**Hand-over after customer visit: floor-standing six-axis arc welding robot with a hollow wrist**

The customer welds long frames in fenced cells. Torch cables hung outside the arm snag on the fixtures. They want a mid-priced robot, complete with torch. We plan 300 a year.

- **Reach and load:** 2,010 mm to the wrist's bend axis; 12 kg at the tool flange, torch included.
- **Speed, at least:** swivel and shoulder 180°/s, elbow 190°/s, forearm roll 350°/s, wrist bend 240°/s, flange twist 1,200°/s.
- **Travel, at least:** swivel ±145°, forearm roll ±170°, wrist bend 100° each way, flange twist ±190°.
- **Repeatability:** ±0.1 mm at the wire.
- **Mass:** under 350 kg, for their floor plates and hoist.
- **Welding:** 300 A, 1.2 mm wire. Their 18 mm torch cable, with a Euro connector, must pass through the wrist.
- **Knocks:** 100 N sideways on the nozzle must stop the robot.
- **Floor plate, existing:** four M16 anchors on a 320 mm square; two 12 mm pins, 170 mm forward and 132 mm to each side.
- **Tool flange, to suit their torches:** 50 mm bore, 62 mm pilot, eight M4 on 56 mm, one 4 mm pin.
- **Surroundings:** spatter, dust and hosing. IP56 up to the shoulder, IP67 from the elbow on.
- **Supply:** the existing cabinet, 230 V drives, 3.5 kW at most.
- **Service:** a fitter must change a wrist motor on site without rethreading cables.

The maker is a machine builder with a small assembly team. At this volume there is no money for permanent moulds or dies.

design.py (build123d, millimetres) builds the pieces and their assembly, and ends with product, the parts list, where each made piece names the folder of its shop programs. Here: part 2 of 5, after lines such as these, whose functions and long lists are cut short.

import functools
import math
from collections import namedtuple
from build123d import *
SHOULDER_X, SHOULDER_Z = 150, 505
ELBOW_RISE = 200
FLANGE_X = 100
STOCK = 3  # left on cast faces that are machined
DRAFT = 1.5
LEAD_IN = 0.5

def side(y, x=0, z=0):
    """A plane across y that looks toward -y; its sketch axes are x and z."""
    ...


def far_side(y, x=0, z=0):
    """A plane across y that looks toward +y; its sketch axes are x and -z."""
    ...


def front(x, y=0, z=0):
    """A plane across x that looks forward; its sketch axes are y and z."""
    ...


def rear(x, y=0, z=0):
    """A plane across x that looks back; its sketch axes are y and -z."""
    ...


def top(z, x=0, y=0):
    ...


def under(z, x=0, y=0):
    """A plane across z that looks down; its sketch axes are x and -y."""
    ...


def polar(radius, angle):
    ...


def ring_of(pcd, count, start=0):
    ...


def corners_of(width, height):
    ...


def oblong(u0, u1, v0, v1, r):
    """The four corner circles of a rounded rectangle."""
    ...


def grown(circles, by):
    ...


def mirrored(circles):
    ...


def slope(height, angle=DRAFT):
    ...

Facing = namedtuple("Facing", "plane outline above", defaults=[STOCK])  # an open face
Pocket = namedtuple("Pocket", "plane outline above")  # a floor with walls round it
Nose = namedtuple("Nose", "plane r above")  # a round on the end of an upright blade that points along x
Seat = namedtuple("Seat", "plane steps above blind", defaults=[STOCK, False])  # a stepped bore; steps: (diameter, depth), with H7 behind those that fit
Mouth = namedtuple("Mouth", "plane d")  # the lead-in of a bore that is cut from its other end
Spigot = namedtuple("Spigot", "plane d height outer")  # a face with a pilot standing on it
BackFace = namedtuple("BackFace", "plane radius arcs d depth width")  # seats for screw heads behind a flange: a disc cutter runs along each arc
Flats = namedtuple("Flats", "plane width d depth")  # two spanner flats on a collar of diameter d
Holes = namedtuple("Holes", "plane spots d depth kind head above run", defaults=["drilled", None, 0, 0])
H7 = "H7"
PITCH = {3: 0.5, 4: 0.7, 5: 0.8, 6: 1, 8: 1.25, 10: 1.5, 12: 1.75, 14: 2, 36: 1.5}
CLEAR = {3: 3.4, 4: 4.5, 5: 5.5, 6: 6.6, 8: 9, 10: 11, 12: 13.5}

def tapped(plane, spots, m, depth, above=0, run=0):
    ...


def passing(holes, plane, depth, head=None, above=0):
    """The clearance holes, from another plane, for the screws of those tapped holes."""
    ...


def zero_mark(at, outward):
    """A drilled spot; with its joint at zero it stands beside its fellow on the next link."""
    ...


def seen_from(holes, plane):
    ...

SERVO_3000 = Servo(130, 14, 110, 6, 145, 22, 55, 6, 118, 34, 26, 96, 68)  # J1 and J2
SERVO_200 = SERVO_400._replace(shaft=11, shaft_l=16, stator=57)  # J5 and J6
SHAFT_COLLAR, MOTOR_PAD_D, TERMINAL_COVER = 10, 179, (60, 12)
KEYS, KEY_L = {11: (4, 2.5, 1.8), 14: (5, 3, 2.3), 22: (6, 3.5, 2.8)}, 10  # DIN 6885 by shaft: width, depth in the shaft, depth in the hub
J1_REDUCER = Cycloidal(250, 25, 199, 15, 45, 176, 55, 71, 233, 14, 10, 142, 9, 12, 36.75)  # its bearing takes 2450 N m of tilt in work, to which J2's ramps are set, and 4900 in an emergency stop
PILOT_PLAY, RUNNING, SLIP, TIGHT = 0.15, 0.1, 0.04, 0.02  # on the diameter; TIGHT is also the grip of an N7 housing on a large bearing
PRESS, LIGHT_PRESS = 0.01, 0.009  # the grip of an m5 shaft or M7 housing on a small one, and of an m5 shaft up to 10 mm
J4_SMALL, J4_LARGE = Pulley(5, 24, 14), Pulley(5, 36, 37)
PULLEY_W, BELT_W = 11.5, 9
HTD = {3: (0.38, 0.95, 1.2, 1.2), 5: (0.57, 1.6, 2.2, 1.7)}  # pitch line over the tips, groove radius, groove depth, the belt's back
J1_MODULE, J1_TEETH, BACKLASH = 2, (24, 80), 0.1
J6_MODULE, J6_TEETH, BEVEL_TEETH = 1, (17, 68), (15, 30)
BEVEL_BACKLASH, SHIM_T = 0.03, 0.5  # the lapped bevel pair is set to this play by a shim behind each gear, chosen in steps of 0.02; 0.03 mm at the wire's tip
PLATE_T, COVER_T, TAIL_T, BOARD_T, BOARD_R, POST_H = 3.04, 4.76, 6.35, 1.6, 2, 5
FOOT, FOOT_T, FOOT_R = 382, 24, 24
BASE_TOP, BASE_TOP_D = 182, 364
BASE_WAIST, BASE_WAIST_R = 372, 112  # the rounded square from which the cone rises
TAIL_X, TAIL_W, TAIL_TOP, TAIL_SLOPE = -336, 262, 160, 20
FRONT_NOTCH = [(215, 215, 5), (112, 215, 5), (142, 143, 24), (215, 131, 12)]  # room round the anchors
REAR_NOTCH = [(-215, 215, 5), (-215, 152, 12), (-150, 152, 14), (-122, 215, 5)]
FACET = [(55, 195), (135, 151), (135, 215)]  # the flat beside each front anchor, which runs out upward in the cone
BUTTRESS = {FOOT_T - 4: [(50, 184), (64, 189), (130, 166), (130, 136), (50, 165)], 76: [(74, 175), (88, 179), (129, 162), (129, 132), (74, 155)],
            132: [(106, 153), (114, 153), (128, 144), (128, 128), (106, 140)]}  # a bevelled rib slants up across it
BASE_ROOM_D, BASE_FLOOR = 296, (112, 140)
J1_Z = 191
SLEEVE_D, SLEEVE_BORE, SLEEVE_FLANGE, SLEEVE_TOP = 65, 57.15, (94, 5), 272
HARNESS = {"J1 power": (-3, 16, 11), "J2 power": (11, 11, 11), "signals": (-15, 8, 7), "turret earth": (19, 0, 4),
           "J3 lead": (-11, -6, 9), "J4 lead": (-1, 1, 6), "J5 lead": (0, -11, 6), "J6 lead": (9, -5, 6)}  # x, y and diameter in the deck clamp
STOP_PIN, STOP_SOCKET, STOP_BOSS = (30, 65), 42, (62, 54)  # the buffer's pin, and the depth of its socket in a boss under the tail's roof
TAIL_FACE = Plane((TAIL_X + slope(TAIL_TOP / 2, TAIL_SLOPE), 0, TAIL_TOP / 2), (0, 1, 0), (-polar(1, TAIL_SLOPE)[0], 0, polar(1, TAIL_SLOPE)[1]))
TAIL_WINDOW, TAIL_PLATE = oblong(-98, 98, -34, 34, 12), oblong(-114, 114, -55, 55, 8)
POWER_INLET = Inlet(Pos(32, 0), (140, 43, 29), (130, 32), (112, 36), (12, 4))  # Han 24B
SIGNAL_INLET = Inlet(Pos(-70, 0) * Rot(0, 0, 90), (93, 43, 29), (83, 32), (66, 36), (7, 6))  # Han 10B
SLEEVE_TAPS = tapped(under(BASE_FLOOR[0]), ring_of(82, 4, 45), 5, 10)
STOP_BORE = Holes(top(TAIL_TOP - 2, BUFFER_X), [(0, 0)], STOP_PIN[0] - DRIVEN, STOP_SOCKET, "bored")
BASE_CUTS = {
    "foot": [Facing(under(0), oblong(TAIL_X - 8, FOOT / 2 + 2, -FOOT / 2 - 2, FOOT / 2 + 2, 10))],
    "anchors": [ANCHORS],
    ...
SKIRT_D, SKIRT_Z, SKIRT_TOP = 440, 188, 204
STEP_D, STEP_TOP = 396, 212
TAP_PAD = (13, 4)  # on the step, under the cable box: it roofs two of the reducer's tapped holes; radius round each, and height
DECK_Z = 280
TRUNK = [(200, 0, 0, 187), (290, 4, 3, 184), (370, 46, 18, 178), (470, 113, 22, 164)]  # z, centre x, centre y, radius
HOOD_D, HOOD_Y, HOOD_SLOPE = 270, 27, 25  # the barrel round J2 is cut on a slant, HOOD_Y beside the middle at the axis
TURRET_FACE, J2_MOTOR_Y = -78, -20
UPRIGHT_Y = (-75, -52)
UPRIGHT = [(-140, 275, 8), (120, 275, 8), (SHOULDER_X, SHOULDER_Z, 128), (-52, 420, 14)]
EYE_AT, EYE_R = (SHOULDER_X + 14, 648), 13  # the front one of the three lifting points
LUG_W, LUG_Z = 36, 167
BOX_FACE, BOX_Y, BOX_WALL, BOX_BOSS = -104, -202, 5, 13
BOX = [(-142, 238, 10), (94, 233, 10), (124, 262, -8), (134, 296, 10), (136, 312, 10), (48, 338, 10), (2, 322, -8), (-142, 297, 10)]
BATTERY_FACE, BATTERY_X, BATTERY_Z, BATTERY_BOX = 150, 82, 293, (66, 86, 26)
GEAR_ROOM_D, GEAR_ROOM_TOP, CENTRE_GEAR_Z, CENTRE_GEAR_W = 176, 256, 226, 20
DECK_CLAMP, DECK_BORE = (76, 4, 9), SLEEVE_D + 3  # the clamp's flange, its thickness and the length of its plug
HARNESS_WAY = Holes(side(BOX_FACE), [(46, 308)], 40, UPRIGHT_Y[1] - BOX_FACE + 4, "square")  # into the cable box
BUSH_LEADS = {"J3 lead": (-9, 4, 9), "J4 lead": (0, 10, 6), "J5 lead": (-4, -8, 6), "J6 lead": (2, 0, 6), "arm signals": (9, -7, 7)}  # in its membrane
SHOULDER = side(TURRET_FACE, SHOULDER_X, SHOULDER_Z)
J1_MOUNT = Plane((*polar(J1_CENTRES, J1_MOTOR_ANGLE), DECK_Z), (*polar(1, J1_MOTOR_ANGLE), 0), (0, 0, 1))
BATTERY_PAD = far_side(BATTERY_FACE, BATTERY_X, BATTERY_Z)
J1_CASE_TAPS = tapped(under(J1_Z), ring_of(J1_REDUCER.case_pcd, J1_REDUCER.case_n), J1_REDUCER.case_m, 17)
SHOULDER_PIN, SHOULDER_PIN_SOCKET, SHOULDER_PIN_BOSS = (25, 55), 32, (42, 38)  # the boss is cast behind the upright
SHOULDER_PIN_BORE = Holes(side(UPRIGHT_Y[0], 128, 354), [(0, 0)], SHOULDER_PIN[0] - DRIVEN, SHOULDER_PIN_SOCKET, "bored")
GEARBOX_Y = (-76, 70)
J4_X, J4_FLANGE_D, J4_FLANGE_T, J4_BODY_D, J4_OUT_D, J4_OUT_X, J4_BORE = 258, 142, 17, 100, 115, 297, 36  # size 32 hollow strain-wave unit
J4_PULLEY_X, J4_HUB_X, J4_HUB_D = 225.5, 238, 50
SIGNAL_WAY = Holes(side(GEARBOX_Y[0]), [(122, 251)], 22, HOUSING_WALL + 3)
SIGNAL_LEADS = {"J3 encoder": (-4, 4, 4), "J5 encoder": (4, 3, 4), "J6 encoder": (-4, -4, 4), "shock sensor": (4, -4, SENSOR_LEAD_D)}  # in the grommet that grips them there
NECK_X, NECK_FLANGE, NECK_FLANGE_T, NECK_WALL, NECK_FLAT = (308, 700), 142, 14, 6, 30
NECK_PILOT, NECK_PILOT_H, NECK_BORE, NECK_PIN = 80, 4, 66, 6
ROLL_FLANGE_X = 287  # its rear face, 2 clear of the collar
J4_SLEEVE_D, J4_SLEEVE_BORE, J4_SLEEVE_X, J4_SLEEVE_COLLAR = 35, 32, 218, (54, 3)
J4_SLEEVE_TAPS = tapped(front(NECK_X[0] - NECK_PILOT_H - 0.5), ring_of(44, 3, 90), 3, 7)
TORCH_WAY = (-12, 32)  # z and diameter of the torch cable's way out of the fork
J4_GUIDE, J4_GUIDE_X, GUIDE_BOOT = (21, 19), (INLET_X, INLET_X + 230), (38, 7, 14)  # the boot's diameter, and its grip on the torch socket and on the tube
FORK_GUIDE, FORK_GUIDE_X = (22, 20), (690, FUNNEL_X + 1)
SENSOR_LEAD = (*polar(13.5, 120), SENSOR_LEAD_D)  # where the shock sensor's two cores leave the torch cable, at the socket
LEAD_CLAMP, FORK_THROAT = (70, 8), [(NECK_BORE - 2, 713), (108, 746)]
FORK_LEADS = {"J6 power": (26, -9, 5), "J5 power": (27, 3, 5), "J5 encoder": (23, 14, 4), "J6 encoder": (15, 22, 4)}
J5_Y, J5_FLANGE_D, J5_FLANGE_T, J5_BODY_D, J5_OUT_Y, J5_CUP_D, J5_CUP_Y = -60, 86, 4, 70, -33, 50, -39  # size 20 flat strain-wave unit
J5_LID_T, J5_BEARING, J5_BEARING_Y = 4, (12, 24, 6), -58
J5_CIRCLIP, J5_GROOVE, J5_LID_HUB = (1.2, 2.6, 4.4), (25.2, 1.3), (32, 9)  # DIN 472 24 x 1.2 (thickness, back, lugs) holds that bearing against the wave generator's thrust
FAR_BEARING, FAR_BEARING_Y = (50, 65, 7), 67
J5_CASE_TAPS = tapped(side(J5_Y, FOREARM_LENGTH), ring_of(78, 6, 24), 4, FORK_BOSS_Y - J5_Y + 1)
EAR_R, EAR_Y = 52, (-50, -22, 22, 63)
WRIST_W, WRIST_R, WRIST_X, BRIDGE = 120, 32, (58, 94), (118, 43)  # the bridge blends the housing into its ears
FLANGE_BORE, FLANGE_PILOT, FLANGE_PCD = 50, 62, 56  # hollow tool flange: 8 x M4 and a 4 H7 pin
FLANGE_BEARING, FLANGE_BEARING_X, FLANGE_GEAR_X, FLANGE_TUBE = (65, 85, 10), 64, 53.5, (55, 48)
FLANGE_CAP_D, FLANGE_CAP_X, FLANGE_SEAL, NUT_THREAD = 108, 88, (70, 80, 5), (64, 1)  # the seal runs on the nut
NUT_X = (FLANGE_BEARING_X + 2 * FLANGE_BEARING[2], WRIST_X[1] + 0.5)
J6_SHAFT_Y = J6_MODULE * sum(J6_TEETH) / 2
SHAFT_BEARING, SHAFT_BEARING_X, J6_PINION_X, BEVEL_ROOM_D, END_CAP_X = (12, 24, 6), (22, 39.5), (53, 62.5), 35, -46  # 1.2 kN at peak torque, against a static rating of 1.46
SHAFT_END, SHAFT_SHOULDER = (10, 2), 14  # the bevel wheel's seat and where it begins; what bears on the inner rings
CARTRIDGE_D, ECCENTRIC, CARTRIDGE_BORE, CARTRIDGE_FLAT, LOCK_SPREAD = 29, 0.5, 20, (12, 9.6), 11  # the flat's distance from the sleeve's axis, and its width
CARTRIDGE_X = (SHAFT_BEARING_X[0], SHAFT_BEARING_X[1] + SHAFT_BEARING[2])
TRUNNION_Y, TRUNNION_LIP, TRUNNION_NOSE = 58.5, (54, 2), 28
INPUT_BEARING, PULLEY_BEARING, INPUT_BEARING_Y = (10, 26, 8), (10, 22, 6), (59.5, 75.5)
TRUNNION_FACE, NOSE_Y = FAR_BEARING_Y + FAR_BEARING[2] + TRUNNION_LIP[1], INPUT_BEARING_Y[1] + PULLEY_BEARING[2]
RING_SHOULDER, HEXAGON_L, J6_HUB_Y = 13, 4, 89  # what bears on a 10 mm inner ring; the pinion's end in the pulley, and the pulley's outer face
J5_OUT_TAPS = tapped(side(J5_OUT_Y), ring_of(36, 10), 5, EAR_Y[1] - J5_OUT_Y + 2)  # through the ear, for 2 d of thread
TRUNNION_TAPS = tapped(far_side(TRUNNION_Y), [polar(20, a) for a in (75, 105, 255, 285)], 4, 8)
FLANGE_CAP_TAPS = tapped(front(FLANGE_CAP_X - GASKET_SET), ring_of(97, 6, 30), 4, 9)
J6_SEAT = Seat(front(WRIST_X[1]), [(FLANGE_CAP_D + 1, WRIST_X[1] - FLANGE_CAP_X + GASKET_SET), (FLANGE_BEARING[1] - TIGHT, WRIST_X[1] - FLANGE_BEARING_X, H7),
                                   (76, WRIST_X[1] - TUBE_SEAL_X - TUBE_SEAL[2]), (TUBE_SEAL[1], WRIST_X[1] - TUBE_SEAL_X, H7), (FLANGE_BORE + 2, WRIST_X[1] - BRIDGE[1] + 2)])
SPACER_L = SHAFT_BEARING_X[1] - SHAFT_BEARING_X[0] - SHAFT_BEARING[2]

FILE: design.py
SLEEVE_LOCK = tapped(far_side(EAR_Y[3], sum(CARTRIDGE_X) / 2, ECCENTRIC), [(0, way * LOCK_SPREAD / 2) for way in (1, -1)], 4, 9)
BEVEL_FACE = rear(-EAR_R, J6_SHAFT_Y)
BEVEL_FLOOR_X = SHAFT_BEARING_X[0] - 3
PINION_WINDOW = Pocket(far_side(TRUNNION_Y - 6), oblong(1.5 - FAR_BEARING[0] / 2, BEVEL_FLOOR_X + 1.5, -10, 10, 3.5), 6)  # from the trunnion's seat into the bevels' room, with a land on both sides
GEAR_PORTS = tapped(rear(BRIDGE[1] + 0.5), [(0, 37), (0, -37)], 6, 9, above=2)  # grease in and out of the spur gears' room
BEVEL_PORT = tapped(under(0.5 - EAR_R, 0, J6_SHAFT_Y), [(0, 0)], 6, 8, 1, EAR_R - BEVEL_ROOM_D / 2 + 2)  # and into the bevels'
WRIST_CUTS = {
    "front": [Facing(J6_SEAT.plane, oblong(-63, 63, -63, 63, 30), STOCK + 1), J6_SEAT, FLANGE_CAP_TAPS],
    "near ear": [Seat(side(EAR_Y[0]), [(2 * EAR_R + 6, 0), (J5_BODY_D + 3, J5_OUT_Y - EAR_Y[0]), (24, J5_OUT_Y - EAR_Y[0] + 4, H7)], STOCK + 1), J5_OUT_TAPS],
    "far ear": [Facing(far_side(EAR_Y[3]), oblong(-EAR_R - 2, 72, -EAR_R - 2, EAR_R + 2, 5), STOCK + 1),
                Seat(far_side(EAR_Y[3]), [(FAR_BEARING[0], EAR_Y[3] - TRUNNION_Y, H7)], 0), PINION_WINDOW, TRUNNION_TAPS, SLEEVE_LOCK],
    "rear": [Holes(BEVEL_FACE, [(0, 0)], BEVEL_ROOM_D, EAR_R + BEVEL_FLOOR_X, "square"), Holes(BEVEL_FACE, [(0, 0)], 20, EAR_R + J6_PINION_X[1] + 0.5, "square"),
             Holes(BEVEL_FACE, [(0, -ECCENTRIC)], CARTRIDGE_D, EAR_R + CARTRIDGE_X[1] + SHIM_T, "bored")],
    "jig": [GEAR_PORTS, BEVEL_PORT, zero_mark((0, EAR_Y[3] - 5, EAR_R), (0, 0, 1)), zero_mark((WRIST_X[1] - 10, 0, -WRIST_W / 2), (0, 0, -1))],  # the marks are J5's and J6's
}

# ---------------------------------------------------------------- torch, along the wrist's x
DISC_D, DISC_X = 90, (95, 108)
AIR_GAP = (70, 3)  # it keeps the mount off the heads of the earthed screws in the disc
MOUNT_D, MOUNT_X, MOUNT_BORE, MOUNT_FLOOR, FLUTE_W, FLUTE_X = (98, 86), (99, 146), 56, 122, 11, 118
BELLOWS = [(84, 146), (94, 150, 2), (94, 156, 2), (88, 159, 2), (95, 163, 2), (93, 169, 2), (84, 173, 2), (84, 181, 4), (60, 189, 2), (62, 200, 3), (56, 210, 3)]
# Sensor and neck each have a live core, an insulating sleeve and a dead outside. The holder is a union nut: it draws the cone of the neck's core
# into the sensor's contact, which passes the current; an O-ring behind the cone holds the gas, and a key on the jacket clocks the bend.
HOLDER_D, HOLDER_X, HOLDER_BORE, WIRE_WAY = (43, 29), (210.5, 268), 22, 8
SENSOR_X, SENSOR_THREAD, SENSOR_BORE, CONTACT_D = BELLOWS[-1][1], (33, 1.5, 13), 26, 21
SLIP_RING_D, SWIVEL_X = 32, 112  # the torch cable's swivel, with two slip rings for the sensor's cores, which run inside that cable
CONE, CONE_RING, CONE_RING_X = [(13, 205), (17, 217)], 1.5, 201.5
JACKET_PILOT_X, JACKET_COLLAR, NECK_KEY = 218, (30, 224), (4, 14.5)  # the key's width and reach
SWAN_D, SWAN_X, SWAN_RUN, SWAN_R, SWAN_ANGLE, SWAN_SLEEVE = 19, 230, (64, 94), 100, 22, (21, 56)
CORE_D, SHEATH_D = (14, 17.5), (16.5, 19.5)  # along the neck, and round the tip holder's thread
BUSH_D, BUSH_L, NOZZLE_D, NOZZLE_L = 21, 11, (19, 17), 36
TIP_THREAD, BUSH_THREAD, NOZZLE_THREAD = (14, 2, 13), (12, 1, 8), (16, 1, 8)  # diameter, pitch, length
TIP_COLLAR, TIP_NOSE_D, TIP_HOLDER_L, TIP_BORE, GAS_Z = (17, 6), 9, 26, 6.5, 16.5
TIP_FLATS = Flats(top(TIP_COLLAR[1]), 15, TIP_COLLAR[0], TIP_COLLAR[1] + 0.5)  # for a 15 mm spanner
CONTACT_TIP, LINER_D = (8, 21, 6, 7), 4  # contact tip M6 x 28
SENSOR_SCREW_X, SENSOR_ANGLES, MOUNT_WAY = 134, (40, 160, 280), 36
THREAD_RELIEF, FINE_RELIEF = 3.15, 2
FLANGE_TAPS = tapped(front(FLANGE_X), ring_of(FLANGE_PCD, 8, 22.5), 4, 8)
FLANGE_PIN = Holes(front(FLANGE_X), [(0, FLANGE_PCD / 2)], 4, 6, "reamed")
DISC_TAPS = tapped(front(DISC_X[1]), ring_of(78, 6, 10), 4, DISC_X[1] - DISC_X[0] + 1)
MOUNT_PIN = Holes(rear(DISC_X[1]), [polar(39, -40)], FLANGE_PIN.d, 6, "pointed")  # two more dowels clock the mount on the disc and the sensor in the mount
SENSOR_PIN = Holes(front(MOUNT_FLOOR), [polar(22.5, 90)], FLANGE_PIN.d, 6, "reamed")
DISC_CUTS = [passing(FLANGE_TAPS, front(DISC_X[1]), DISC_X[1] - FLANGE_X + 1, 9), DISC_TAPS, Holes(front(DISC_X[1]), FLANGE_PIN.spots, FLANGE_PIN.d, DISC_X[1] - FLANGE_X + 1, "reamed"),
             Holes(front(DISC_X[1]), seen_from(MOUNT_PIN, front(DISC_X[1])), FLANGE_PIN.d, DISC_X[1] - DISC_X[0] + 1, "reamed")]
MOUNT_MARK = zero_mark((MOUNT_X[0] + 5, 0, -MOUNT_D[0] / 2), (0, 0, -1))  # J6
MOUNT_CUTS = [*[Pocket(front(FLUTE_X), [(u, v, FLUTE_W / 2), (1.45 * u, 1.45 * v, FLUTE_W / 2)], MOUNT_X[1] - FLUTE_X) for u, v in DISC_TAPS.spots],
              passing(DISC_TAPS, front(FLUTE_X), FLUTE_X - DISC_X[1] + 1), SENSOR_PIN]
SENSOR_TAPS = [tapped(Plane((SENSOR_SCREW_X, *polar(MOUNT_BORE / 2 + 18, a)), (1, 0, 0), (0, *polar(1, a))), [(0, 0)], 5, 19) for a in SENSOR_ANGLES]
SPANNER_HOLE = Holes(far_side(18, 240), [(0, 0)], 5, 3.5, "pointed", above=2)  # for a hook spanner
SWAN_BEND = Vector(SWAN_X + SWAN_RUN[0], 0, -SWAN_R)
SWAN_WAY = Vector(polar(1, SWAN_ANGLE)[0], 0, -polar(1, SWAN_ANGLE)[1])
TIP = Plane(SWAN_BEND + Vector(-SWAN_WAY.Z, 0, SWAN_WAY.X) * SWAN_R + SWAN_WAY * SWAN_RUN[1], (0, 1, 0), SWAN_WAY)

# ---------------------------------------------------------------- turned pieces: outside and inside as (diameter, z), z rising along the plane's normal
Round = namedtuple("Round", "plane outside inside")
C = LEAD_IN
GEAR_WEB, GEAR_PILOT, GEAR_RECESS = 12, 80, 132
PINION_HUB, PINION_Z, WASHER = 34, (SHAFT_COLLAR, 30, 56), (32, 4)
CENTRE_GEAR_TAPS = tapped(top(0), ring_of(95, 6), 6, 12)
J4_HUB_TAPS = tapped(rear(J4_HUB_X), ring_of(43.5, 4, 45), 3, 6)
GEAR_TIP = [J1_MODULE * (z + 2) for z in J1_TEETH] + [J6_MODULE * (z + 2) for z in J6_TEETH]
J4_LARGE_D = J4_LARGE.pitch * J4_LARGE.teeth / math.pi - 2 * HTD[5][0]
CROSS_PIN, BEVEL_HUB = Holes(top(10, 17), [(0, 0)], 3, 20, "reamed"), 16  # a grooved pin through bevel wheel and shaft
PULLER_TAP = tapped(rear(SHAFT_END[1]), [(0, 0)], 4, 7)

J1_SLEEVE = Round(top(0), [(SLEEVE_FLANGE[0], BASE_FLOOR[0] - SLEEVE_FLANGE[1]), (SLEEVE_FLANGE[0], BASE_FLOOR[0]), (SLEEVE_D - SLIP, BASE_FLOOR[0]),
                           (SLEEVE_D - SLIP, SLEEVE_TOP - 3), (SLEEVE_D - 2, SLEEVE_TOP)],
                  [(SLEEVE_BORE + 4, BASE_FLOOR[0] - SLEEVE_FLANGE[1]), (SLEEVE_BORE, BASE_FLOOR[0] - SLEEVE_FLANGE[1] + 2),
                   (SLEEVE_BORE, SLEEVE_TOP - 1.5), (SLEEVE_BORE + 3, SLEEVE_TOP)])
CENTRE_GEAR = Round(top(0), [(GEAR_TIP[1], 0), (GEAR_TIP[1], CENTRE_GEAR_W)],
                    [(GEAR_PILOT + 2 * C, 0), (GEAR_PILOT, C), (GEAR_PILOT, GEAR_WEB), (GEAR_RECESS - 4, GEAR_WEB), (GEAR_RECESS, GEAR_WEB + 2), (GEAR_RECESS, CENTRE_GEAR_W)])
J1_PINION = Round(top(0), [(PINION_HUB, PINION_Z[0]), (PINION_HUB, PINION_Z[1] - 2), (PINION_HUB + 4, PINION_Z[1]), (GEAR_TIP[0], PINION_Z[1]), (GEAR_TIP[0], PINION_Z[2])],
                  [(SERVO_3000.shaft + 2 * C, PINION_Z[0]), (SERVO_3000.shaft, PINION_Z[0] + C), (SERVO_3000.shaft, PINION_Z[2])])
PINION_WASHER = Round(top(0), [(WASHER[0], 0), (WASHER[0], WASHER[1] - C), (WASHER[0] - 2 * C, WASHER[1])], [(CLEAR[5], 0), (CLEAR[5], WASHER[1] - 2.85), (11.2, WASHER[1])])
J4_PULLEY = Round(front(0), [(J4_LARGE_D, J4_PULLEY_X), (J4_LARGE_D, J4_PULLEY_X + PULLEY_W - 1), (J4_LARGE_D + 6, J4_PULLEY_X + PULLEY_W - 1), (J4_LARGE_D + 6, J4_HUB_X + 3)],
                  [(J4_LARGE.bore, J4_PULLEY_X), (J4_LARGE.bore, J4_HUB_X), (J4_HUB_D, J4_HUB_X), (J4_HUB_D, J4_HUB_X + 3 - C), (J4_HUB_D + 2 * C, J4_HUB_X + 3)])
ROLL_FLANGE = Round(front(0), [(NECK_FLANGE - 2, ROLL_FLANGE_X), (NECK_FLANGE, ROLL_FLANGE_X + 1), (NECK_FLANGE, NECK_X[0] - C), (NECK_FLANGE - 2 * C, NECK_X[0])],
                    [(J4_OUT_D + 2 * C, ROLL_FLANGE_X), (J4_OUT_D, ROLL_FLANGE_X + C), (J4_OUT_D, J4_OUT_X), (J4_SLEEVE_D, J4_OUT_X), (J4_SLEEVE_D, J4_SLEEVE_TAPS.plane.origin.X),
                     (NECK_PILOT, J4_SLEEVE_TAPS.plane.origin.X), (NECK_PILOT, NECK_X[0] - C), (NECK_PILOT + 2 * C, NECK_X[0])])
J4_SLEEVE = Round(front(J4_SLEEVE_TAPS.plane.origin.X), [(J4_SLEEVE_D - 1, J4_SLEEVE_X - J4_SLEEVE_TAPS.plane.origin.X),
                                                         (J4_SLEEVE_D - RUNNING, J4_SLEEVE_X - J4_SLEEVE_TAPS.plane.origin.X + 1),
                                                         (J4_SLEEVE_D - RUNNING, 0), (J4_SLEEVE_COLLAR[0], 0), (J4_SLEEVE_COLLAR[0], J4_SLEEVE_COLLAR[1])],
                  [(J4_SLEEVE_BORE, J4_SLEEVE_X - J4_SLEEVE_TAPS.plane.origin.X), (J4_SLEEVE_BORE, 1), (J4_SLEEVE_BORE + 4, J4_SLEEVE_COLLAR[1])])
J5_LID = Round(top(0), [(J5_LID_HUB[0], -J5_LID_HUB[1]), (J5_LID_HUB[0], -7), (J5_CUP_D + 4 - 2 * C, -7), (J5_CUP_D + 4 - SLIP, C - 7), (J5_CUP_D + 4 - SLIP, 0),
                        (J5_FLANGE_D, 0), (J5_FLANGE_D, J5_LID_T)],
               [(J5_BEARING[1] + 2 * C, -J5_LID_HUB[1]), (J5_BEARING[1] - PRESS, C - J5_LID_HUB[1]), (J5_BEARING[1] - PRESS, 0), (20, 0),
                (20, 1), (J5_BEARING[0] + C, 1), (J5_BEARING[0] + C, J5_LID_T)])
J5_GROOVE_Z = (-J5_BEARING[2] - J5_GROOVE[1], -J5_BEARING[2])
TRUNNION = Round(far_side(0), [(FAR_BEARING[0] - 2 * C, TRUNNION_Y), (FAR_BEARING[0] - TIGHT, TRUNNION_Y + C), (FAR_BEARING[0] - TIGHT, FAR_BEARING_Y - 2),
                               (FAR_BEARING[0] + PRESS, FAR_BEARING_Y - 1), (FAR_BEARING[0] + PRESS, FAR_BEARING_Y + FAR_BEARING[2]),
                               (TRUNNION_LIP[0], FAR_BEARING_Y + FAR_BEARING[2]), (TRUNNION_LIP[0], TRUNNION_FACE), (TRUNNION_NOSE, TRUNNION_FACE), (TRUNNION_NOSE, NOSE_Y)],
                 [(INPUT_BEARING[1] + 2 * C, TRUNNION_Y), (INPUT_BEARING[1] - PRESS, TRUNNION_Y + C), (INPUT_BEARING[1] - PRESS, INPUT_BEARING_Y[0] + INPUT_BEARING[2]),
                  (19, INPUT_BEARING_Y[0] + INPUT_BEARING[2]), (19, INPUT_BEARING_Y[1]), (PULLEY_BEARING[1] - PRESS, INPUT_BEARING_Y[1]),
                  (PULLEY_BEARING[1] - PRESS, NOSE_Y - C), (PULLEY_BEARING[1] + 2 * C, NOSE_Y)])
J6_SHAFT = Round(front(0), [(SHAFT_END[0] - 2 * C, SHAFT_END[1]), (SHAFT_END[0] + LIGHT_PRESS, SHAFT_END[1] + C), (SHAFT_END[0] + LIGHT_PRESS, CARTRIDGE_X[0] + C),
                            (SHAFT_BEARING[0] - 2 * C, CARTRIDGE_X[0] + C), (SHAFT_BEARING[0] + PRESS, CARTRIDGE_X[0] + 2 * C), (SHAFT_BEARING[0] + PRESS, CARTRIDGE_X[1]),
                            (SHAFT_SHOULDER, CARTRIDGE_X[1]), (SHAFT_SHOULDER, J6_PINION_X[0]), (GEAR_TIP[2], J6_PINION_X[0]), (GEAR_TIP[2], J6_PINION_X[1])], [])
BEARING_SPACER, INPUT_SPACER = (Round(top(0), [(d, 0), (d, length)], [(bore + 0.2, 0), (bore + 0.2, length)]) for d, bore, length in (
    (SHAFT_SHOULDER + 1, SHAFT_BEARING[0], SPACER_L), (RING_SHOULDER, INPUT_BEARING[0], INPUT_BEARING_Y[1] - INPUT_BEARING_Y[0] - INPUT_BEARING[2])))
BEARING_SLEEVE = Round(front(0, 0, ECCENTRIC), [(CARTRIDGE_D - TIGHT, CARTRIDGE_X[0]), (CARTRIDGE_D - TIGHT, CARTRIDGE_X[1] - C), (CARTRIDGE_D - 2 * C, CARTRIDGE_X[1])],
                       [(CARTRIDGE_BORE - 2, x) for x in CARTRIDGE_X])
SLEEVE_SEATS = [Seat(rear(CARTRIDGE_X[0]), [(SHAFT_BEARING[1] - PRESS, SHAFT_BEARING[2], H7), (CARTRIDGE_BORE, SHAFT_BEARING[2] + SPACER_L + 1)], 0),
                Seat(front(CARTRIDGE_X[1]), [(SHAFT_BEARING[1] - PRESS, SHAFT_BEARING[2], H7)], 0)]
SLEEVE_FLAT = Pocket(far_side(CARTRIDGE_FLAT[0], sum(CARTRIDGE_X) / 2, ECCENTRIC), oblong(-CARTRIDGE_FLAT[1] / 2, CARTRIDGE_FLAT[1] / 2, -13, 13, 3.5), CARTRIDGE_D / 2 - CARTRIDGE_FLAT[0])
NUT_RELIEF = (NUT_THREAD[0] - 1.4, NUT_X[0] - C, NUT_X[0] - C + FINE_RELIEF)  # diameter, from, to
FLANGE_SHAFT = Round(front(0), [(FLANGE_TUBE[0] - 2 * C, FLANGE_TUBE[1]), (FLANGE_TUBE[0], FLANGE_TUBE[1] + 2 * C), (FLANGE_TUBE[0], FLANGE_GEAR_X), (GEAR_TIP[3], FLANGE_GEAR_X),
                                (GEAR_TIP[3], FLANGE_BEARING_X), (FLANGE_BEARING[0] + PRESS, FLANGE_BEARING_X),
                                (FLANGE_BEARING[0] + PRESS, NUT_RELIEF[1] - C), (NUT_THREAD[0], NUT_RELIEF[1]), (NUT_THREAD[0], WRIST_X[1] - 1),
                                (FLANGE_PILOT - TIGHT, WRIST_X[1]), (FLANGE_PILOT - TIGHT, FLANGE_X - 0.3), (FLANGE_PILOT - 0.6, FLANGE_X)],
                     [(FLANGE_BORE, FLANGE_TUBE[1]), (FLANGE_BORE, FLANGE_X)])
FLANGE_NUT = Round(front(0), [(FLANGE_SEAL[0], NUT_X[0]), (FLANGE_SEAL[0], NUT_X[1] - C), (FLANGE_SEAL[0] - 2 * C, NUT_X[1])], [(NUT_THREAD[0] - NUT_THREAD[1], x) for x in NUT_X])
NUT_SLOTS = [Pocket(front(NUT_X[1] - 1.5), [(*polar(r, a), 4) for r in (28, 39)], 1.5) for a in (0, 180)]  # for its key
FLANGE_CAP = Round(front(0), [(FLANGE_BEARING[1] - 2 * C, NUT_X[0]), (FLANGE_BEARING[1] - SLIP, NUT_X[0] + C),
                              (FLANGE_BEARING[1] - SLIP, FLANGE_CAP_X), (FLANGE_CAP_D, FLANGE_CAP_X), (FLANGE_CAP_D, WRIST_X[1])],
                   [(78, NUT_X[0]), (78, FLANGE_CAP_X - C), (FLANGE_SEAL[1], FLANGE_CAP_X - C), (FLANGE_SEAL[1], WRIST_X[1] - C), (FLANGE_SEAL[1] + 2 * C, WRIST_X[1])])
DISC = Round(front(0), [(DISC_D - RUNNING, DISC_X[0]), (DISC_D - RUNNING, DISC_X[1] - C), (DISC_D - 2 * C, DISC_X[1])],
             [(FLANGE_PILOT + 2 * C, DISC_X[0]), (FLANGE_PILOT + RUNNING, DISC_X[0] + C), (FLANGE_PILOT + RUNNING, FLANGE_X), (42, FLANGE_X), (42, DISC_X[1])])
MOUNT = Round(front(0), [(MOUNT_D[0] - 2 * C, MOUNT_X[0]), (MOUNT_D[0], MOUNT_X[0] + C), (MOUNT_D[0], FLUTE_X - 4), (MOUNT_D[1], MOUNT_X[1])],
              [(DISC_D + 2 * C, MOUNT_X[0]), (DISC_D, MOUNT_X[0] + C), (DISC_D, DISC_X[1]), (AIR_GAP[0], DISC_X[1]),
               (AIR_GAP[0], DISC_X[1] + AIR_GAP[1]), (MOUNT_WAY, DISC_X[1] + AIR_GAP[1]), (MOUNT_WAY, MOUNT_FLOOR),
               (MOUNT_BORE, MOUNT_FLOOR), (MOUNT_BORE, MOUNT_X[1] - C), (MOUNT_BORE + 2 * C, MOUNT_X[1])])
HOLDER = Round(front(0), [(HOLDER_D[0], HOLDER_X[0]), (HOLDER_D[0], HOLDER_X[0] + 4), (HOLDER_D[1], HOLDER_X[1] - 1), (HOLDER_D[1] - 2, HOLDER_X[1])],
               [(SENSOR_THREAD[0] - SENSOR_THREAD[1], HOLDER_X[0]), (SENSOR_THREAD[0] - SENSOR_THREAD[1], SWAN_X), (HOLDER_BORE + 2 * C, SWAN_X), (HOLDER_BORE, SWAN_X + C), (HOLDER_BORE, HOLDER_X[1])])
TIP_HOLDER = Round(top(0), [(TIP_THREAD[0] - 2.4, -TIP_THREAD[2]), (TIP_THREAD[0], 1.2 - TIP_THREAD[2]), (TIP_THREAD[0], 0), (TIP_COLLAR[0], 0), TIP_COLLAR, (BUSH_THREAD[0], TIP_COLLAR[1]),
                            (BUSH_THREAD[0], TIP_COLLAR[1] + BUSH_THREAD[2] - C), (TIP_NOSE_D, TIP_COLLAR[1] + BUSH_THREAD[2] + 1), (TIP_NOSE_D, TIP_HOLDER_L)],
                   [(TIP_BORE, -TIP_THREAD[2]), (TIP_BORE, GAS_Z + 1.1), (5, GAS_Z + 1.4), (5, TIP_HOLDER_L)])
GAS_HOLES = [Holes(plane, [(0, 0)], 2, 2 * TIP_BORE) for plane in (front(TIP_BORE, 0, GAS_Z), far_side(TIP_BORE, 0, GAS_Z))]
NOZZLE_BORE = NOZZLE_THREAD[0] - NOZZLE_THREAD[1]
NOZZLE = Round(top(0), [(NOZZLE_D[0], BUSH_L), (NOZZLE_D[0], BUSH_L + 14), (NOZZLE_D[1], BUSH_L + NOZZLE_L)],
               [(NOZZLE_BORE, BUSH_L), (NOZZLE_BORE, BUSH_L + 14), (NOZZLE_D[1] - 3, BUSH_L + NOZZLE_L)])

J1_SLEEVE_HOLES = passing(SLEEVE_TAPS, under(BASE_FLOOR[0] - SLEEVE_FLANGE[1]), SLEEVE_FLANGE[1] + 0.5)
CENTRE_GEAR_HOLES = passing(CENTRE_GEAR_TAPS, top(GEAR_WEB), GEAR_WEB + 1)
J4_PULLEY_HOLES = passing(J4_HUB_TAPS, rear(J4_PULLEY_X), J4_HUB_X - J4_PULLEY_X + 0.5)
J4_SLEEVE_HOLES = passing(J4_SLEEVE_TAPS, J4_SLEEVE.plane.offset(J4_SLEEVE_COLLAR[1]), J4_SLEEVE_COLLAR[1] + 0.5)
J5_LID_HOLES = Holes(top(J5_LID_T), J5_CASE_TAPS.spots, CLEAR[4], J5_LID_T + 0.5)
TRUNNION_HOLES = passing(TRUNNION_TAPS, far_side(TRUNNION_FACE), TRUNNION_FACE - TRUNNION_Y + 1, (8, 4.5))
PINION_TAP = tapped(top(NOSE_Y + HEXAGON_L - J6_SHAFT_Y), [(0, 0)], 4, 14)  # its screw clamps pulley, inner rings, spacer and shim
FLANGE_CAP_HOLES = passing(FLANGE_CAP_TAPS, front(WRIST_X[1]), WRIST_X[1] - FLANGE_CAP_X + 0.5, 9)
INLET_TAPS = tapped(top(TAIL_T), [tuple((inlet.at * Pos(*s)).position)[:2] for inlet in (POWER_INLET, SIGNAL_INLET) for s in corners_of(*inlet.holes)], 4, TAIL_T + 1)
EARTH_TAP = tapped(under(0), [(-42, -27)], 5, TAIL_T + 1)
EARTH_WASHER, EARTH_LUG = (5.3, 10, 0.7), (1, 9, 4.4, 10)  # the lug's thickness and reach, and its upright barrel
SMALL_MOTOR_TAPS = tapped(top(0), ring_of(SERVO_200.pcd, 4, 45), 4, SERVO_200.flange)
BATTERY_PLUGS = {"J2 encoder": (-8, -16), "inlet": (-20, -10), "arm": (-20, 10), "J1 encoder": (-8, 16)}
BATTERY_NOTCH, BATTERY_LEADS = oblong(-29, 29, -6, 18, 3), [(-22, 10, 6), (-9, 10, 7), (9, 10, 7), (22, 10, 6)]  # for the grommet strip, and the leads that it grips
HUB_PLUGS_AT = {"arm": (-12, -6), "sensor": (4, -6), **{f"J{axis} encoder": ((axis - 4.5) * 15.4, 6) for axis in (3, 4, 5, 6)}}

# ---------------------------------------------------------------- cable routes: points in the frame of each link that a cable lies on
def through_sleeve(name):
    """A wrist lead's straight run through the J4 sleeve, in the forearm."""
    return [(x, *AT_SLEEVE[name]) for x in (J4_SLEEVE_X - 2, J4_SLEEVE_X + 14, NECK_X[0] - 14, NECK_X[0])]


HELD_RUN = 8  # between the two points that hold a cable straight
HARNESS_LINE = [(-122, -10, 82), (-102, -10, 82), (-58, -26, 76), (-24, -62, 66), (12, -91, 58), (55, -100, 53), (90, -85, 52), (105, -50, 52), (90, -15, 52), (55, 0, 52), (28, 0, 59), (7, 0, 80), (0, 0, 107), (0, 0, 150)]
AT_BUSH = {name: (HARNESS_WAY.spots[0][0] + u, BOX_FACE - 1.5, HARNESS_WAY.spots[0][1] + v) for name, (u, v, _) in BUSH_LEADS.items()}
AT_GROMMET = {name: (SIGNAL_WAY.spots[0][0] + u, GEARBOX_Y[0] - 1.5, SIGNAL_WAY.spots[0][1] + v) for name, (u, v, _) in SIGNAL_LEADS.items()}

AT_CLAMP = {name: [(NECK_X[1] + NECK_PILOT_H + 1 + t, u, v) for t in (0, LEAD_CLAMP[1])] for name, (u, v, _) in FORK_LEADS.items()}
AT_SLEEVE = {name: polar((J4_SLEEVE_BORE + J4_GUIDE[0]) / 4, a) for name, a in zip(FORK_LEADS, (-120, -55, 55, 120))}  # between the J4 sleeve and the guide
ROUTES = {
    # The conduit slides in the arm and under its cover; its 1125 mm leave some 10 spare with J2 and J3 both at their longest.
    "conduit": {"turret": [(135, -172, 391), (167, -184, 481)],
                "lower arm": [(25, -175, 68), (-6, -136, 172), (-25, -114, 258), (-24, -135, 350), (-23, -163, 430), (-13, -160, 530), (-4, -160, 625)],
                "elbow": [(39, -163, -45), (51, -152, 48)]},
    "earth": {"base": [(-250, -1, 33), (-248, -46, 28)]},
    "base earth": {"base": [(-210, 66, 60), (-150, 52, 56), (-118, 43, 74)]},
    "turret earth": {"base": [(-203, -6, 91)], "turret": [(19, 0, 317), (52, 5, 326), (72, 9, 312)]},
    "J1 power": {"base": [(-193, -9, 77)], "turret": [(6, 12, 333), (33, 42, 367)]},
    "J2 power": {"base": [(-194, 3, 79)], "turret": [(23, 11, 343), (68, 58, 393)]},
    "J3 lead": {"base": [(-199, 16, 78)], "turret": [(0, -12, 313), (27, -34, 322), (39, -61, 313), AT_BUSH["J3 lead"], (51, -139, 290), (79, -151, 286)]},
    "J4 lead": {"base": [(-200, 24, 86)], "turret": [(-1, 1, 318), (43, -33, 335), (52, -63, 316), AT_BUSH["J4 lead"], (55, -141, 300), (79, -158, 290)]},
    "J5 lead": {"base": [(-200, 42, 76)], "turret": [(8, -14, 305), (38, -39, 309), (43, -59, 296), AT_BUSH["J5 lead"], (60, -134, 284), (82, -142, 288)]},
    "J6 lead": {"base": [(-199, 35, 62)], "turret": [(18, -10, 306), (39, -31, 313), (47, -61, 307), AT_BUSH["J6 lead"], (62, -138, 293), (88, -159, 300)]},
    "signals": {"base": [(-194, -47, 65)], "turret": [(-15, 8, 302), (-2, 72, 329), (-9, 102, 308), (35, 162, 304), (47.5, 160.8, 302)]},
    "J1 encoder": {"turret": [(47.5, 160.8, 271), (15, 163, 292), (18, 137, 345), (41, 101, 405), (20, 85, 436)]},
    "J2 encoder": {"turret": [(47.5, 160.8, 315), (31, 159, 313), (12, 143, 400), (68, 147, 427)]},
    "arm signals": {"turret": [(47.5, 160.8, 284), (23, 147, 287), (19, 107, 292), (56, 40, 298), (56, -39, 300), AT_BUSH["arm signals"], (60, -128, 303), (70, -155, 299), (87, -172, 310)]},
    "encoder board": {"elbow": [(102, -132, 151), (107, -135, 200), (130, -131, 233), (155, -110, 243)]},
    "J3 power": {"elbow": [(122, -91, 143), (135, -53, 156), (130, 27, 164), (135, 71, 165), (115, 124, 156), (-1, 130, 112), (-85, 153, 22), (-87, 184, -61)]},
    "J3 encoder": {"elbow": [(140, -116, 255), (112, -107, 252), AT_GROMMET["J3 encoder"], (129, -62, 257), (138, -23, 239),
                             (137, 41, 201), (135, 71, 198), (113, 106, 187), (0, 166, 138), (-66, 189, 107)]},
    "J4 power": {"elbow": [(128, -121, 130), (152, -110, 150)]},
    "J4 encoder": {"elbow": [(159, -108, 259), (125, -124, 249)]},
    "J5 power": {"elbow": [(110, -101, 150), (148, -65, 155), (180, -10, 180)], "forearm": [*through_sleeve("J5 power"), (400, 24, -10), (560, 33, -4), *AT_CLAMP["J5 power"], (746, 41, 13)]},
    "J6 power": {"elbow": [(107, -97, 147), (127, -69, 164), (178, -20, 184)], "forearm": [*through_sleeve("J6 power"), (400, 14, -20), (560, 30, -14), *AT_CLAMP["J6 power"], (746, 41, 1)]},
    "J5 encoder": {"elbow": [(160, -116, 251), (127, -104, 251), AT_GROMMET["J5 encoder"], (154, -17, 227)],
                   "forearm": [*through_sleeve("J5 encoder"), (400, 26, 2), (560, 34, 5), *AT_CLAMP["J5 encoder"], (746, 39, 25)]},
    "J6 encoder": {"elbow": [(165, -127, 247), (122, -106, 246), AT_GROMMET["J6 encoder"], (160, -32, 215)],
                   "forearm": [*through_sleeve("J6 encoder"), (350, 8, 17), (400, 26, 12), (560, 32, 14), *AT_CLAMP["J6 encoder"], (746, 34, 35)]},
    "J5 power tail": {"forearm": [(841, 17, 28), (833, 46, 24)]},
    "J6 power tail": {"forearm": [(918, -1, 42), (931, 2, 58), (937, 42, 62), (905, 49, 3), (867, 46, -4), (840, 51, 4)]},
    "J5 encoder tail": {"forearm": [(827, 48, 33)]},
    "J6 encoder tail": {"forearm": [(895, -43, 40), (878, -40, 61), (858, -10, 67), (843, 30, 60), (827, 51, 51)]},
    "shock sensor": {"elbow": [(160, -105, 238), (132, -98, 243), AT_GROMMET["shock sensor"], (140, -40, 236), (139, -8, 213),
                               (J4_GUIDE_X[0] + GUIDE_BOOT[2], SENSOR_LEAD[0], ELBOW_RISE + SENSOR_LEAD[1])]},
    # The torch cable is 25 longer than the straight wrist needs: it swings wide from the funnel and between the wrist's ears, and what is spare slides back into the neck.
    "torch": {"elbow": [(x, 0, ELBOW_RISE) for x in (J4_GUIDE_X[1] - HELD_RUN, J4_GUIDE_X[1])],
              "forearm": [(421, -8, 15), (510, -18, 37), (610, -8, 3), *[(x + t, 0, TORCH_WAY[0]) for x in (FORK_GUIDE_X[0], FORK_GUIDE_X[1] - HELD_RUN) for t in (0, HELD_RUN)],
                          (970, 0, 10, 36), (1018, 0, 25, -2)],
              "wrist": [(-8, 0, -18, 48), (52, 0, 9, -1)]},
    "wire liner": {"flange": [(230, 0, 0), (290, 0, 0), (313, 0, -2), (335, 0, -9), (383, 0, -28)]},
}


# ---------------------------------------------------------------- drawing aids
def tangents(circles):
    """A band laid anticlockwise round circles (u, v, r), with r < 0 for a hollow: for each, where it runs on, its middle, and where it runs off."""
    normals = []
    for (u, v, r), (u2, v2, r2) in zip(circles, circles[1:] + circles[:1]):
        normals.append(math.atan2(v2 - v, u2 - u) - math.acos((r - r2) / math.hypot(u2 - u, v2 - v)))
    arcs = []
    for (u, v, r), on, off in zip(circles, normals[-1:] + normals[:-1], normals):
        sweep = (off - on) % math.tau if r >= 0 else -((on - off) % math.tau)
        arcs.append([(u + r * math.cos(a), v + r * math.sin(a)) for a in (on, on + sweep / 2, off)])
    return arcs


def band(circles, plane=Plane.XY):
    """The closed outline of lines and arcs round those circles."""
    arcs = [[plane.from_local_coords(p) for p in arc] for arc in tangents(circles)]
    edges = []
    for (_, _, r), arc, following in zip(circles, arcs, arcs[1:] + arcs[:1]):
        if r:
            edges.append(Edge.make_three_point_arc(*arc))
        edges.append(Edge.make_line(arc[2], following[0]))
    return Wire(edges)


def prism(circles, plane, z0, z1):
    return Solid.extrude(Face(band(circles, plane.offset(z0))), plane.z_dir * (z1 - z0))


def drafted(circles, plane, height, edge=0, draft=DRAFT):
    """The outline drawn out of its plane by height (either way), narrowing by the draft, with its far edge rounded."""
    face = Face(band(circles, plane))
    way = plane.z_dir * height
    solid = Solid.extrude_taper(face if face.normal_at().dot(way) > 0 else -face, way, draft)
    return solid.fillet(edge, solid.faces().sort_by(Axis(plane.origin, way))[-1].edges()) if edge else solid


def wedge(plane, u0, u1, half):
    """A wall from u0 to u1 of that plane, with draft both ways from a parting at v = 0."""
    lean = slope(half)
    return prism([(u1, 0, 0), (u1 - lean, half, 0), (u0 + lean, half, 0), (u0, 0, 0), (u0 + lean, -half, 0), (u1 - lean, -half, 0)], plane, -half, half)


def rod(d, plane, z0, z1):
    return Solid.make_cylinder(d / 2, abs(z1 - z0), plane.offset(min(z0, z1)))


def block(x0, x1, y0, y1, z0, z1):
    return Solid.make_box(x1 - x0, y1 - y0, z1 - z0, Plane((x0, y0, z0)))


def turned(profile, plane=Plane.XY, angle=360):
    """The solid of a closed half section (diameter, z), or (diameter, z, corner radius), about the plane's normal."""
    spots = [plane.from_local_coords((p[0] / 2, 0, p[1])) for p in profile]
    section = Face(Wire.make_polygon(spots))
    for p, spot in zip(profile, spots):
        if len(p) > 2:
            section = section.fillet_2d(p[2], [min(section.vertices(), key=lambda v: (Vector(v) - spot).length)])
    return Solid.revolve(section, angle, Axis(plane.origin, plane.z_dir))


def faired(rows, count):
    """Rows at even steps of their first number, on curves through the given rows that never overshoot them."""
    rates = [[(v - u) / (b[0] - a[0]) for u, v in zip(a, b)] for a, b in zip(rows, rows[1:])]
    slopes = [rates[0], *([2 * p * q / (p + q) if p * q > 0 else 0 for p, q in zip(a, b)] for a, b in zip(rates, rates[1:])), rates[-1]]
    out = []
    for i in range(count):
        s = rows[0][0] + (rows[-1][0] - rows[0][0]) * i / (count - 1)
        k = max(j for j in range(len(rows) - 1) if rows[j][0] <= s)
        h = rows[k + 1][0] - rows[k][0]
        t = (s - rows[k][0]) / h
        out.append([(1 + 2 * t) * (1 - t) ** 2 * a + t * (1 - t) ** 2 * h * p + t * t * (3 - 2 * t) * b + t * t * (t - 1) * h * q
                    for a, b, p, q in zip(rows[k], rows[k + 1], slopes[k], slopes[k + 1])])
    return out


def lofted(section, rows, count=16):
    """A smooth solid through section(*row)."""
    return Solid.make_loft([section(*row) for row in faired(rows, count)])


def cut(*solids):
    add(list(solids), mode=Mode.SUBTRACT)


def bore_of(seat, less=0):
    """The room of a stepped bore, with lead-ins on its fits; with less, the smaller, drafted room that is cast."""
    profile, z = [(0, seat.above + 1)], seat.above + 1
    for k, (d, depth, *fit) in enumerate(seat.steps):
        mouth = z if k else 0
        if less:
            floor = less - depth if k < len(seat.steps) - 1 or seat.blind else -depth - 1
            profile += [(d - 2 * less, z), (d - 2 * less - 2 * slope(z - floor), floor)]
        else:
            floor = -depth
            profile += [(d + 2 * LEAD_IN, z), *[(d + 2 * LEAD_IN, mouth)] * (not k), (d, mouth - LEAD_IN), (d, floor)] if fit else [(d, z), (d, floor)]
        z = floor
    return turned([*profile, (0, z)], seat.plane)


def hole_of(holes, spot):
    d, up, end = holes.d, holes.above, -holes.depth
    if isinstance(holes.head, tuple):
        mouth = [(holes.head[0], up), (holes.head[0], -holes.head[1]), (d, -holes.head[1])]
    elif holes.head:
        mouth = [(holes.head, 0), (d, (d - holes.head) / 2)]
    else:
        mouth = [(d, up)]
    core, run_out = d - PITCH.get(d, 0), min(end - 2.5 * PITCH.get(d, 0), -holes.run)
    foot = [(core, end), (core, run_out), (0, run_out - 0.3 * core * bool(holes.run))] if holes.kind == "tapped" else [(0, end - 0.3 * d * (holes.kind == "pointed"))]
    return turned([(0, up), *mouth, (d, end), *foot], Plane(holes.plane.from_local_coords(spot), holes.plane.x_dir, holes.plane.z_dir))


def arc_slot(plane, radius, a, b, width, height):
    at = lambda angle, turn: plane.from_local_coords(Vector(polar(radius, angle)) + Vector(polar(width / 2, angle + turn)))
    arcs = [[at(t, 0) for t in (a, (a + b) / 2, b)], [at(b, t) for t in (0, 90, 180)], [at(t, 180) for t in (b, (a + b) / 2, a)], [at(a, t) for t in (180, 270, 0)]]
    return Solid.extrude(Face(Wire([Edge.make_three_point_arc(*arc) for arc in arcs])), plane.z_dir * height)


def room_of(f):
    """What a machined feature takes away."""
    if isinstance(f, (Facing, Pocket)):
        return [prism(f.outline, f.plane, 0, f.above + 1)]
    if isinstance(f, Nose):
        return [prism([(0, 3 * f.r, 0), (0, 0, -f.r), (0, -3 * f.r, 0), (4 * f.r, -3 * f.r, 0), (4 * f.r, 3 * f.r, 0)], f.plane, 0, f.above + 1)]
    if isinstance(f, Seat):
        return [bore_of(f)]
    if isinstance(f, Mouth):
        return [turned([(0, 0), (f.d + 2 * LEAD_IN, 0), (f.d - 2 * LEAD_IN, -2 * LEAD_IN), (0, -2 * LEAD_IN)], f.plane)]
    if isinstance(f, Spigot):
        over = f.height + STOCK + 1
        return [turned([(0, f.height), (f.d - 2 * LEAD_IN, f.height), (f.d, f.height - LEAD_IN), (f.d, 0), (f.outer, 0), (f.outer, over), (0, over)], f.plane)]
    if isinstance(f, Flats):
        return [prism(oblong(-f.d, f.d, v, v + f.d / 2, 0), f.plane, -f.depth, 0) for v in (f.width / 2, -f.width / 2 - f.d / 2)]
    if isinstance(f, BackFace):
        return [arc_slot(f.plane.offset(-f.depth - f.width), f.radius, *arc, f.d, f.width) for arc in f.arcs]
    return [hole_of(f, s) for s in f.spots]


def machine(*features):
    """Cuts the faces and bores, then the holes, from the part that is being built."""
    for holes in (False, True):
        if rooms := [room for f in features if isinstance(f, Holes) == holes for room in room_of(f)]:
            cut(*rooms)


def features_of(cuts):
    return [f for features in cuts.values() for f in features]


def tooth_half_angle(module, teeth, r, backlash):
    """Half the angle that a 20 degree involute tooth fills at radius r."""
    pitch, press = module * teeth / 2, math.radians(20)
    at = math.acos(min(pitch * math.cos(press) / r, 1))
    return math.degrees(math.pi / (2 * teeth) - backlash / (2 * pitch) + math.tan(press) - press - math.tan(at) + at)


def spur(module, teeth, z0, z1, over=0, backlash=BACKLASH):
    """An involute wheel about z with a tooth on +x."""
    pitch = module * teeth / 2
    root, tip = pitch - 1.25 * module, pitch + module * (1 + over)
    start = max(root, pitch * math.cos(math.radians(20)))
    radii = (start, (start + tip) / 2, tip)
    halves = [tooth_half_angle(module, teeth, r, backlash) for r in radii]
    edges = []
    for k in range(teeth):
        at = lambda r, a: Vector(*polar(r, 360 * k / teeth + a), z0)
        edges += [Edge.make_line(at(root, -halves[0]), at(start, -halves[0]))] if start > root else []
        edges.append(Edge.make_three_point_arc(*[at(r, -a) for r, a in zip(radii, halves)]))
        edges.append(Edge.make_three_point_arc(at(tip, -halves[2]), at(tip, 0), at(tip, halves[2])))
        edges.append(Edge.make_three_point_arc(*[at(r, a) for r, a in zip(radii, halves)][::-1]))
        edges += [Edge.make_line(at(start, halves[0]), at(root, halves[0]))] if start > root else []
        edges.append(Edge.make_three_point_arc(at(root, halves[0]), at(root, 180 / teeth), at(root, 360 / teeth - halves[0])))
    return Solid.extrude(Face(Wire(edges)), (0, 0, z1 - z0))


def keyway(bore, z0, z1):
    """DIN 6885 hub keyway, on +x."""
    width, _, depth = KEYS[bore]
    return block(0, bore / 2 + depth, -width / 2, width / 2, z0, z1)


def blank(shape):
    """A turned piece as it leaves the lathe."""
    plane, inside = shape.plane, shape.inside or [(0, shape.outside[0][1]), (0, shape.outside[-1][1])]
    with BuildPart(mode=Mode.PRIVATE) as part:
        with BuildSketch(Plane(plane.origin, plane.x_dir, -plane.y_dir)):
            with BuildLine():
                Polyline([(d / 2, z) for d, z in shape.outside + inside[::-1]], close=True)
            make_face()
        revolve(axis=Axis(plane.origin, plane.z_dir))
    return part.part


def gaps(module, teeth, plane, z0, z1, backlash=BACKLASH):
    """What the hob takes out of a blank."""
    return (rod(module * (teeth + 4), top(0), z0, z1) - spur(module, teeth, z0 - 1, z1 + 1, 0.2, backlash)).moved(plane.location)


def slot(u, v, d, travel):
    return [(u + travel / 2, v, d / 2), (u - travel / 2, v, d / 2)]


def strand(name):
    """One cable's points beside the harness's middle line, from the base clamp into the sleeve."""
    line, offset, heading, points = [Vector(p) for p in HARNESS_LINE[::-1]], Vector(*HARNESS[name][:2], 0), Vector(0, 0, -1), []
    for k, p in enumerate(line):
        ahead = (line[k + 1] - line[k - 1]).normalized() if 1 < k < len(line) - 2 else Vector(0, 0, -1) if k < 2 else Vector(-1, 0, 0)
        if heading.get_angle(ahead) > 0.1:
            offset = offset.rotate(Axis((0, 0, 0), heading.cross(ahead)), heading.get_angle(ahead))
        heading = ahead
        points.insert(0, p + offset)
    return points


# ---------------------------------------------------------------- base
@functools.cache
def base_skin():
    half, waist, crown = FOOT / 2, BASE_WAIST / 2, BASE_TOP_D / 2
    low, high, lean = TAIL_X - slope(STOCK, TAIL_SLOPE) - STOCK, TAIL_X + slope(TAIL_TOP, TAIL_SLOPE) - STOCK, slope(TAIL_TOP, 3)
    with BuildPart() as part:
        add(Solid.make_loft([band(oblong(-waist, waist, -waist, waist, BASE_WAIST_R), top(FOOT_T - 4)), band(oblong(-crown, crown, -crown, crown, crown - 6), top(BASE_TOP))], True))
        fillet(part.edges().group_by(Axis.Z)[-1], 6)
        for way in (1, -1):
            cut(Solid.make_loft([Wire.make_polygon([(x, way * (y - slope(z, 2)), z) for x, y in FACET]) for z in (0, BASE_TOP + 5)], True))
            add(Solid.make_loft([Wire.make_polygon([(x, way * y, z) for x, y in corners]) for z, corners in BUTTRESS.items()]))
        for notch in (FRONT_NOTCH, mirrored(FRONT_NOTCH), REAR_NOTCH, mirrored(REAR_NOTCH)):
            cut(Solid.make_loft([band(notch, top(0)), band(grown(notch, 6), top(BASE_TOP + 5))], True))
        add(drafted(oblong(-half, half, -half, half, FOOT_R), top(-STOCK), FOOT_T + STOCK, 4))
        tail = Solid.make_loft([band(oblong(low, -100, -TAIL_W / 2, TAIL_W / 2, 10), top(-STOCK)), band(oblong(high, -104, lean - TAIL_W / 2, TAIL_W / 2 - lean, 10), top(TAIL_TOP))], True)
        add(tail.fillet(8, tail.edges().group_by(Axis.Z)[-1]))
        cut(turned([(0, BASE_FLOOR[1]), (BASE_ROOM_D, BASE_FLOOR[1], 8), (BASE_ROOM_D + 4, BASE_TOP + 1), (0, BASE_TOP + 1)]))
    return part.part


@functools.cache
def base_room():
    roof, wall = BASE_FLOOR[0] - STOCK, 16
    tail = [(TAIL_X + wall - slope(30, TAIL_SLOPE), -30, 0), (-100, -30, 0), (-100, roof - 8, 0), (-172, roof + 2, -10), (-192, TAIL_TOP - 24, 10),
            (TAIL_X + wall + slope(TAIL_TOP - 24, TAIL_SLOPE) + 10, TAIL_TOP - 24, 10)]
    with BuildPart() as part:
        add(turned([(0, -30), (BASE_ROOM_D + 6, -30), (BASE_ROOM_D, roof, 10), (0, roof)]))
        add(prism(tail, side(0), -104, 104))
        add(prism(TAIL_WINDOW, TAIL_FACE, -wall - 6, STOCK + 12))
        add(rod(SLEEVE_D - 2 * STOCK, top(0), roof - 5, BASE_FLOOR[1] + 5))
        cut(turned([(0, -STOP_BOSS[1]), (STOP_BOSS[0], -STOP_BOSS[1], 8), (STOP_BOSS[0] + 4, 0), (0, 0)], STOP_BORE.plane))
    return part.part


@functools.cache
def make_base():
    with BuildPart() as part:
        add(base_skin())
        cut(base_room())
        machine(*features_of(BASE_CUTS))
    return part.part


# ---------------------------------------------------------------- turret
def trunk_section(z, x, y, r):
    return Wire.make_circle(r, Plane((x, y, z), (-1, 0, 0), (0, 0, 1)))


@functools.cache
def turret_skin():
    deck, wall_y = DECK_Z + STOCK, UPRIGHT_Y[0]
    slant = Plane((0, HOOD_Y, SHOULDER_Z), (1, 0, 0), (0, *polar(1, HOOD_SLOPE)))
    hood = [(-260, deck + 20, 20), (124, deck + 20, 20), (SHOULDER_X, SHOULDER_Z, 106), (-260, 620, 5)]
    with BuildPart() as part:
        add(lofted(trunk_section, TRUNK, 9))
        cut(prism([(-250, 190, 0), (BOX_FACE + 2, 190, 0), (BOX_FACE + 32, 262, -30), (wall_y - 29, 330, 30), (wall_y + 1, 520, 0), (-250, 520, 0)], front(0), -300, 300))
        cut(prism(hood, side(0), -250, 250))
        add(turned([(0, STOCK - 1), (HOOD_D, STOCK - 1, 3), (HOOD_D - 2, -170), (0, -170)], SHOULDER))
        cut(prism(hood, side(J2_MOTOR_Y + STOCK), -250, 0))
        cut(prism(oblong(-50, 350, -200, 232, 5), slant, 0, 250))
        add(prism(UPRIGHT, side(wall_y), 0, wall_y - UPRIGHT_Y[1]))
        add(turned([(0, -1), (SHOULDER_PIN_BOSS[0] + 2 * slope(SHOULDER_PIN_BOSS[1]), -1), (SHOULDER_PIN_BOSS[0], -SHOULDER_PIN_BOSS[1], 3), (0, -SHOULDER_PIN_BOSS[1])],
                   SHOULDER_PIN_BORE.plane))
        add(prism(grown(BOX, 1), side(BOX_FACE), STOCK - 1, BOX_FACE - UPRIGHT_Y[1] - 2))
        add(turned([(0, SKIRT_Z), (SKIRT_D + 1, SKIRT_Z), (SKIRT_D - 1, SKIRT_TOP, 5), (STEP_D + 2, SKIRT_TOP, 3), (STEP_D, STEP_TOP, 4), (0, STEP_TOP)]))
        add(drafted([(u, -v, TAP_PAD[0]) for u, v in J1_CASE_TAPS.spots if -v < BOX_FACE], top(STEP_TOP - 1), TAP_PAD[1] + 1, 2))
        add(drafted(oblong(STEP_D / 2 - 4, SKIRT_D / 2 - 2, -LUG_W / 2, LUG_W / 2, 4), top(SKIRT_Z), LUG_Z - SKIRT_Z, 2))
        pad = oblong(-BATTERY_BOX[0] / 2 - 1, BATTERY_BOX[0] / 2 + 1, -BATTERY_BOX[1] / 2 - 1, BATTERY_BOX[1] / 2 + 1, 8)
        cut(prism(oblong(-90, 90, -90, BATTERY_BOX[1] / 2 + 12, 10), BATTERY_PAD, -2, 60))
        add(prism(pad, BATTERY_PAD, -22, STOCK))
        add(prism([(*EYE_AT, EYE_R), (EYE_AT[0] - 20, 626, 5), (EYE_AT[0] + 20, 626, 5)], side(wall_y), 0, -14))
    return part.part


@functools.cache
def turret_room():
    with BuildPart() as part:
        add(turned([(0, SKIRT_Z - 30), (J1_REDUCER.spigot - 2 * STOCK, SKIRT_Z - 30), (J1_REDUCER.spigot - 2 * STOCK, J1_Z + J1_REDUCER.spigot_l),
                    (GEAR_ROOM_D, J1_Z + J1_REDUCER.spigot_l), (GEAR_ROOM_D - 2, GEAR_ROOM_TOP, 4), (SLEEVE_D - STOCK, GEAR_ROOM_TOP),
                    (SLEEVE_D - STOCK, DECK_Z - STOCK), (DECK_BORE + 5, DECK_Z + STOCK + 2), (0, DECK_Z + STOCK + 2)]))  # its flare leads the harness clamp's O-ring in
        add(rod(60, J1_MOUNT, STOCK + 2, -62))
    return part.part
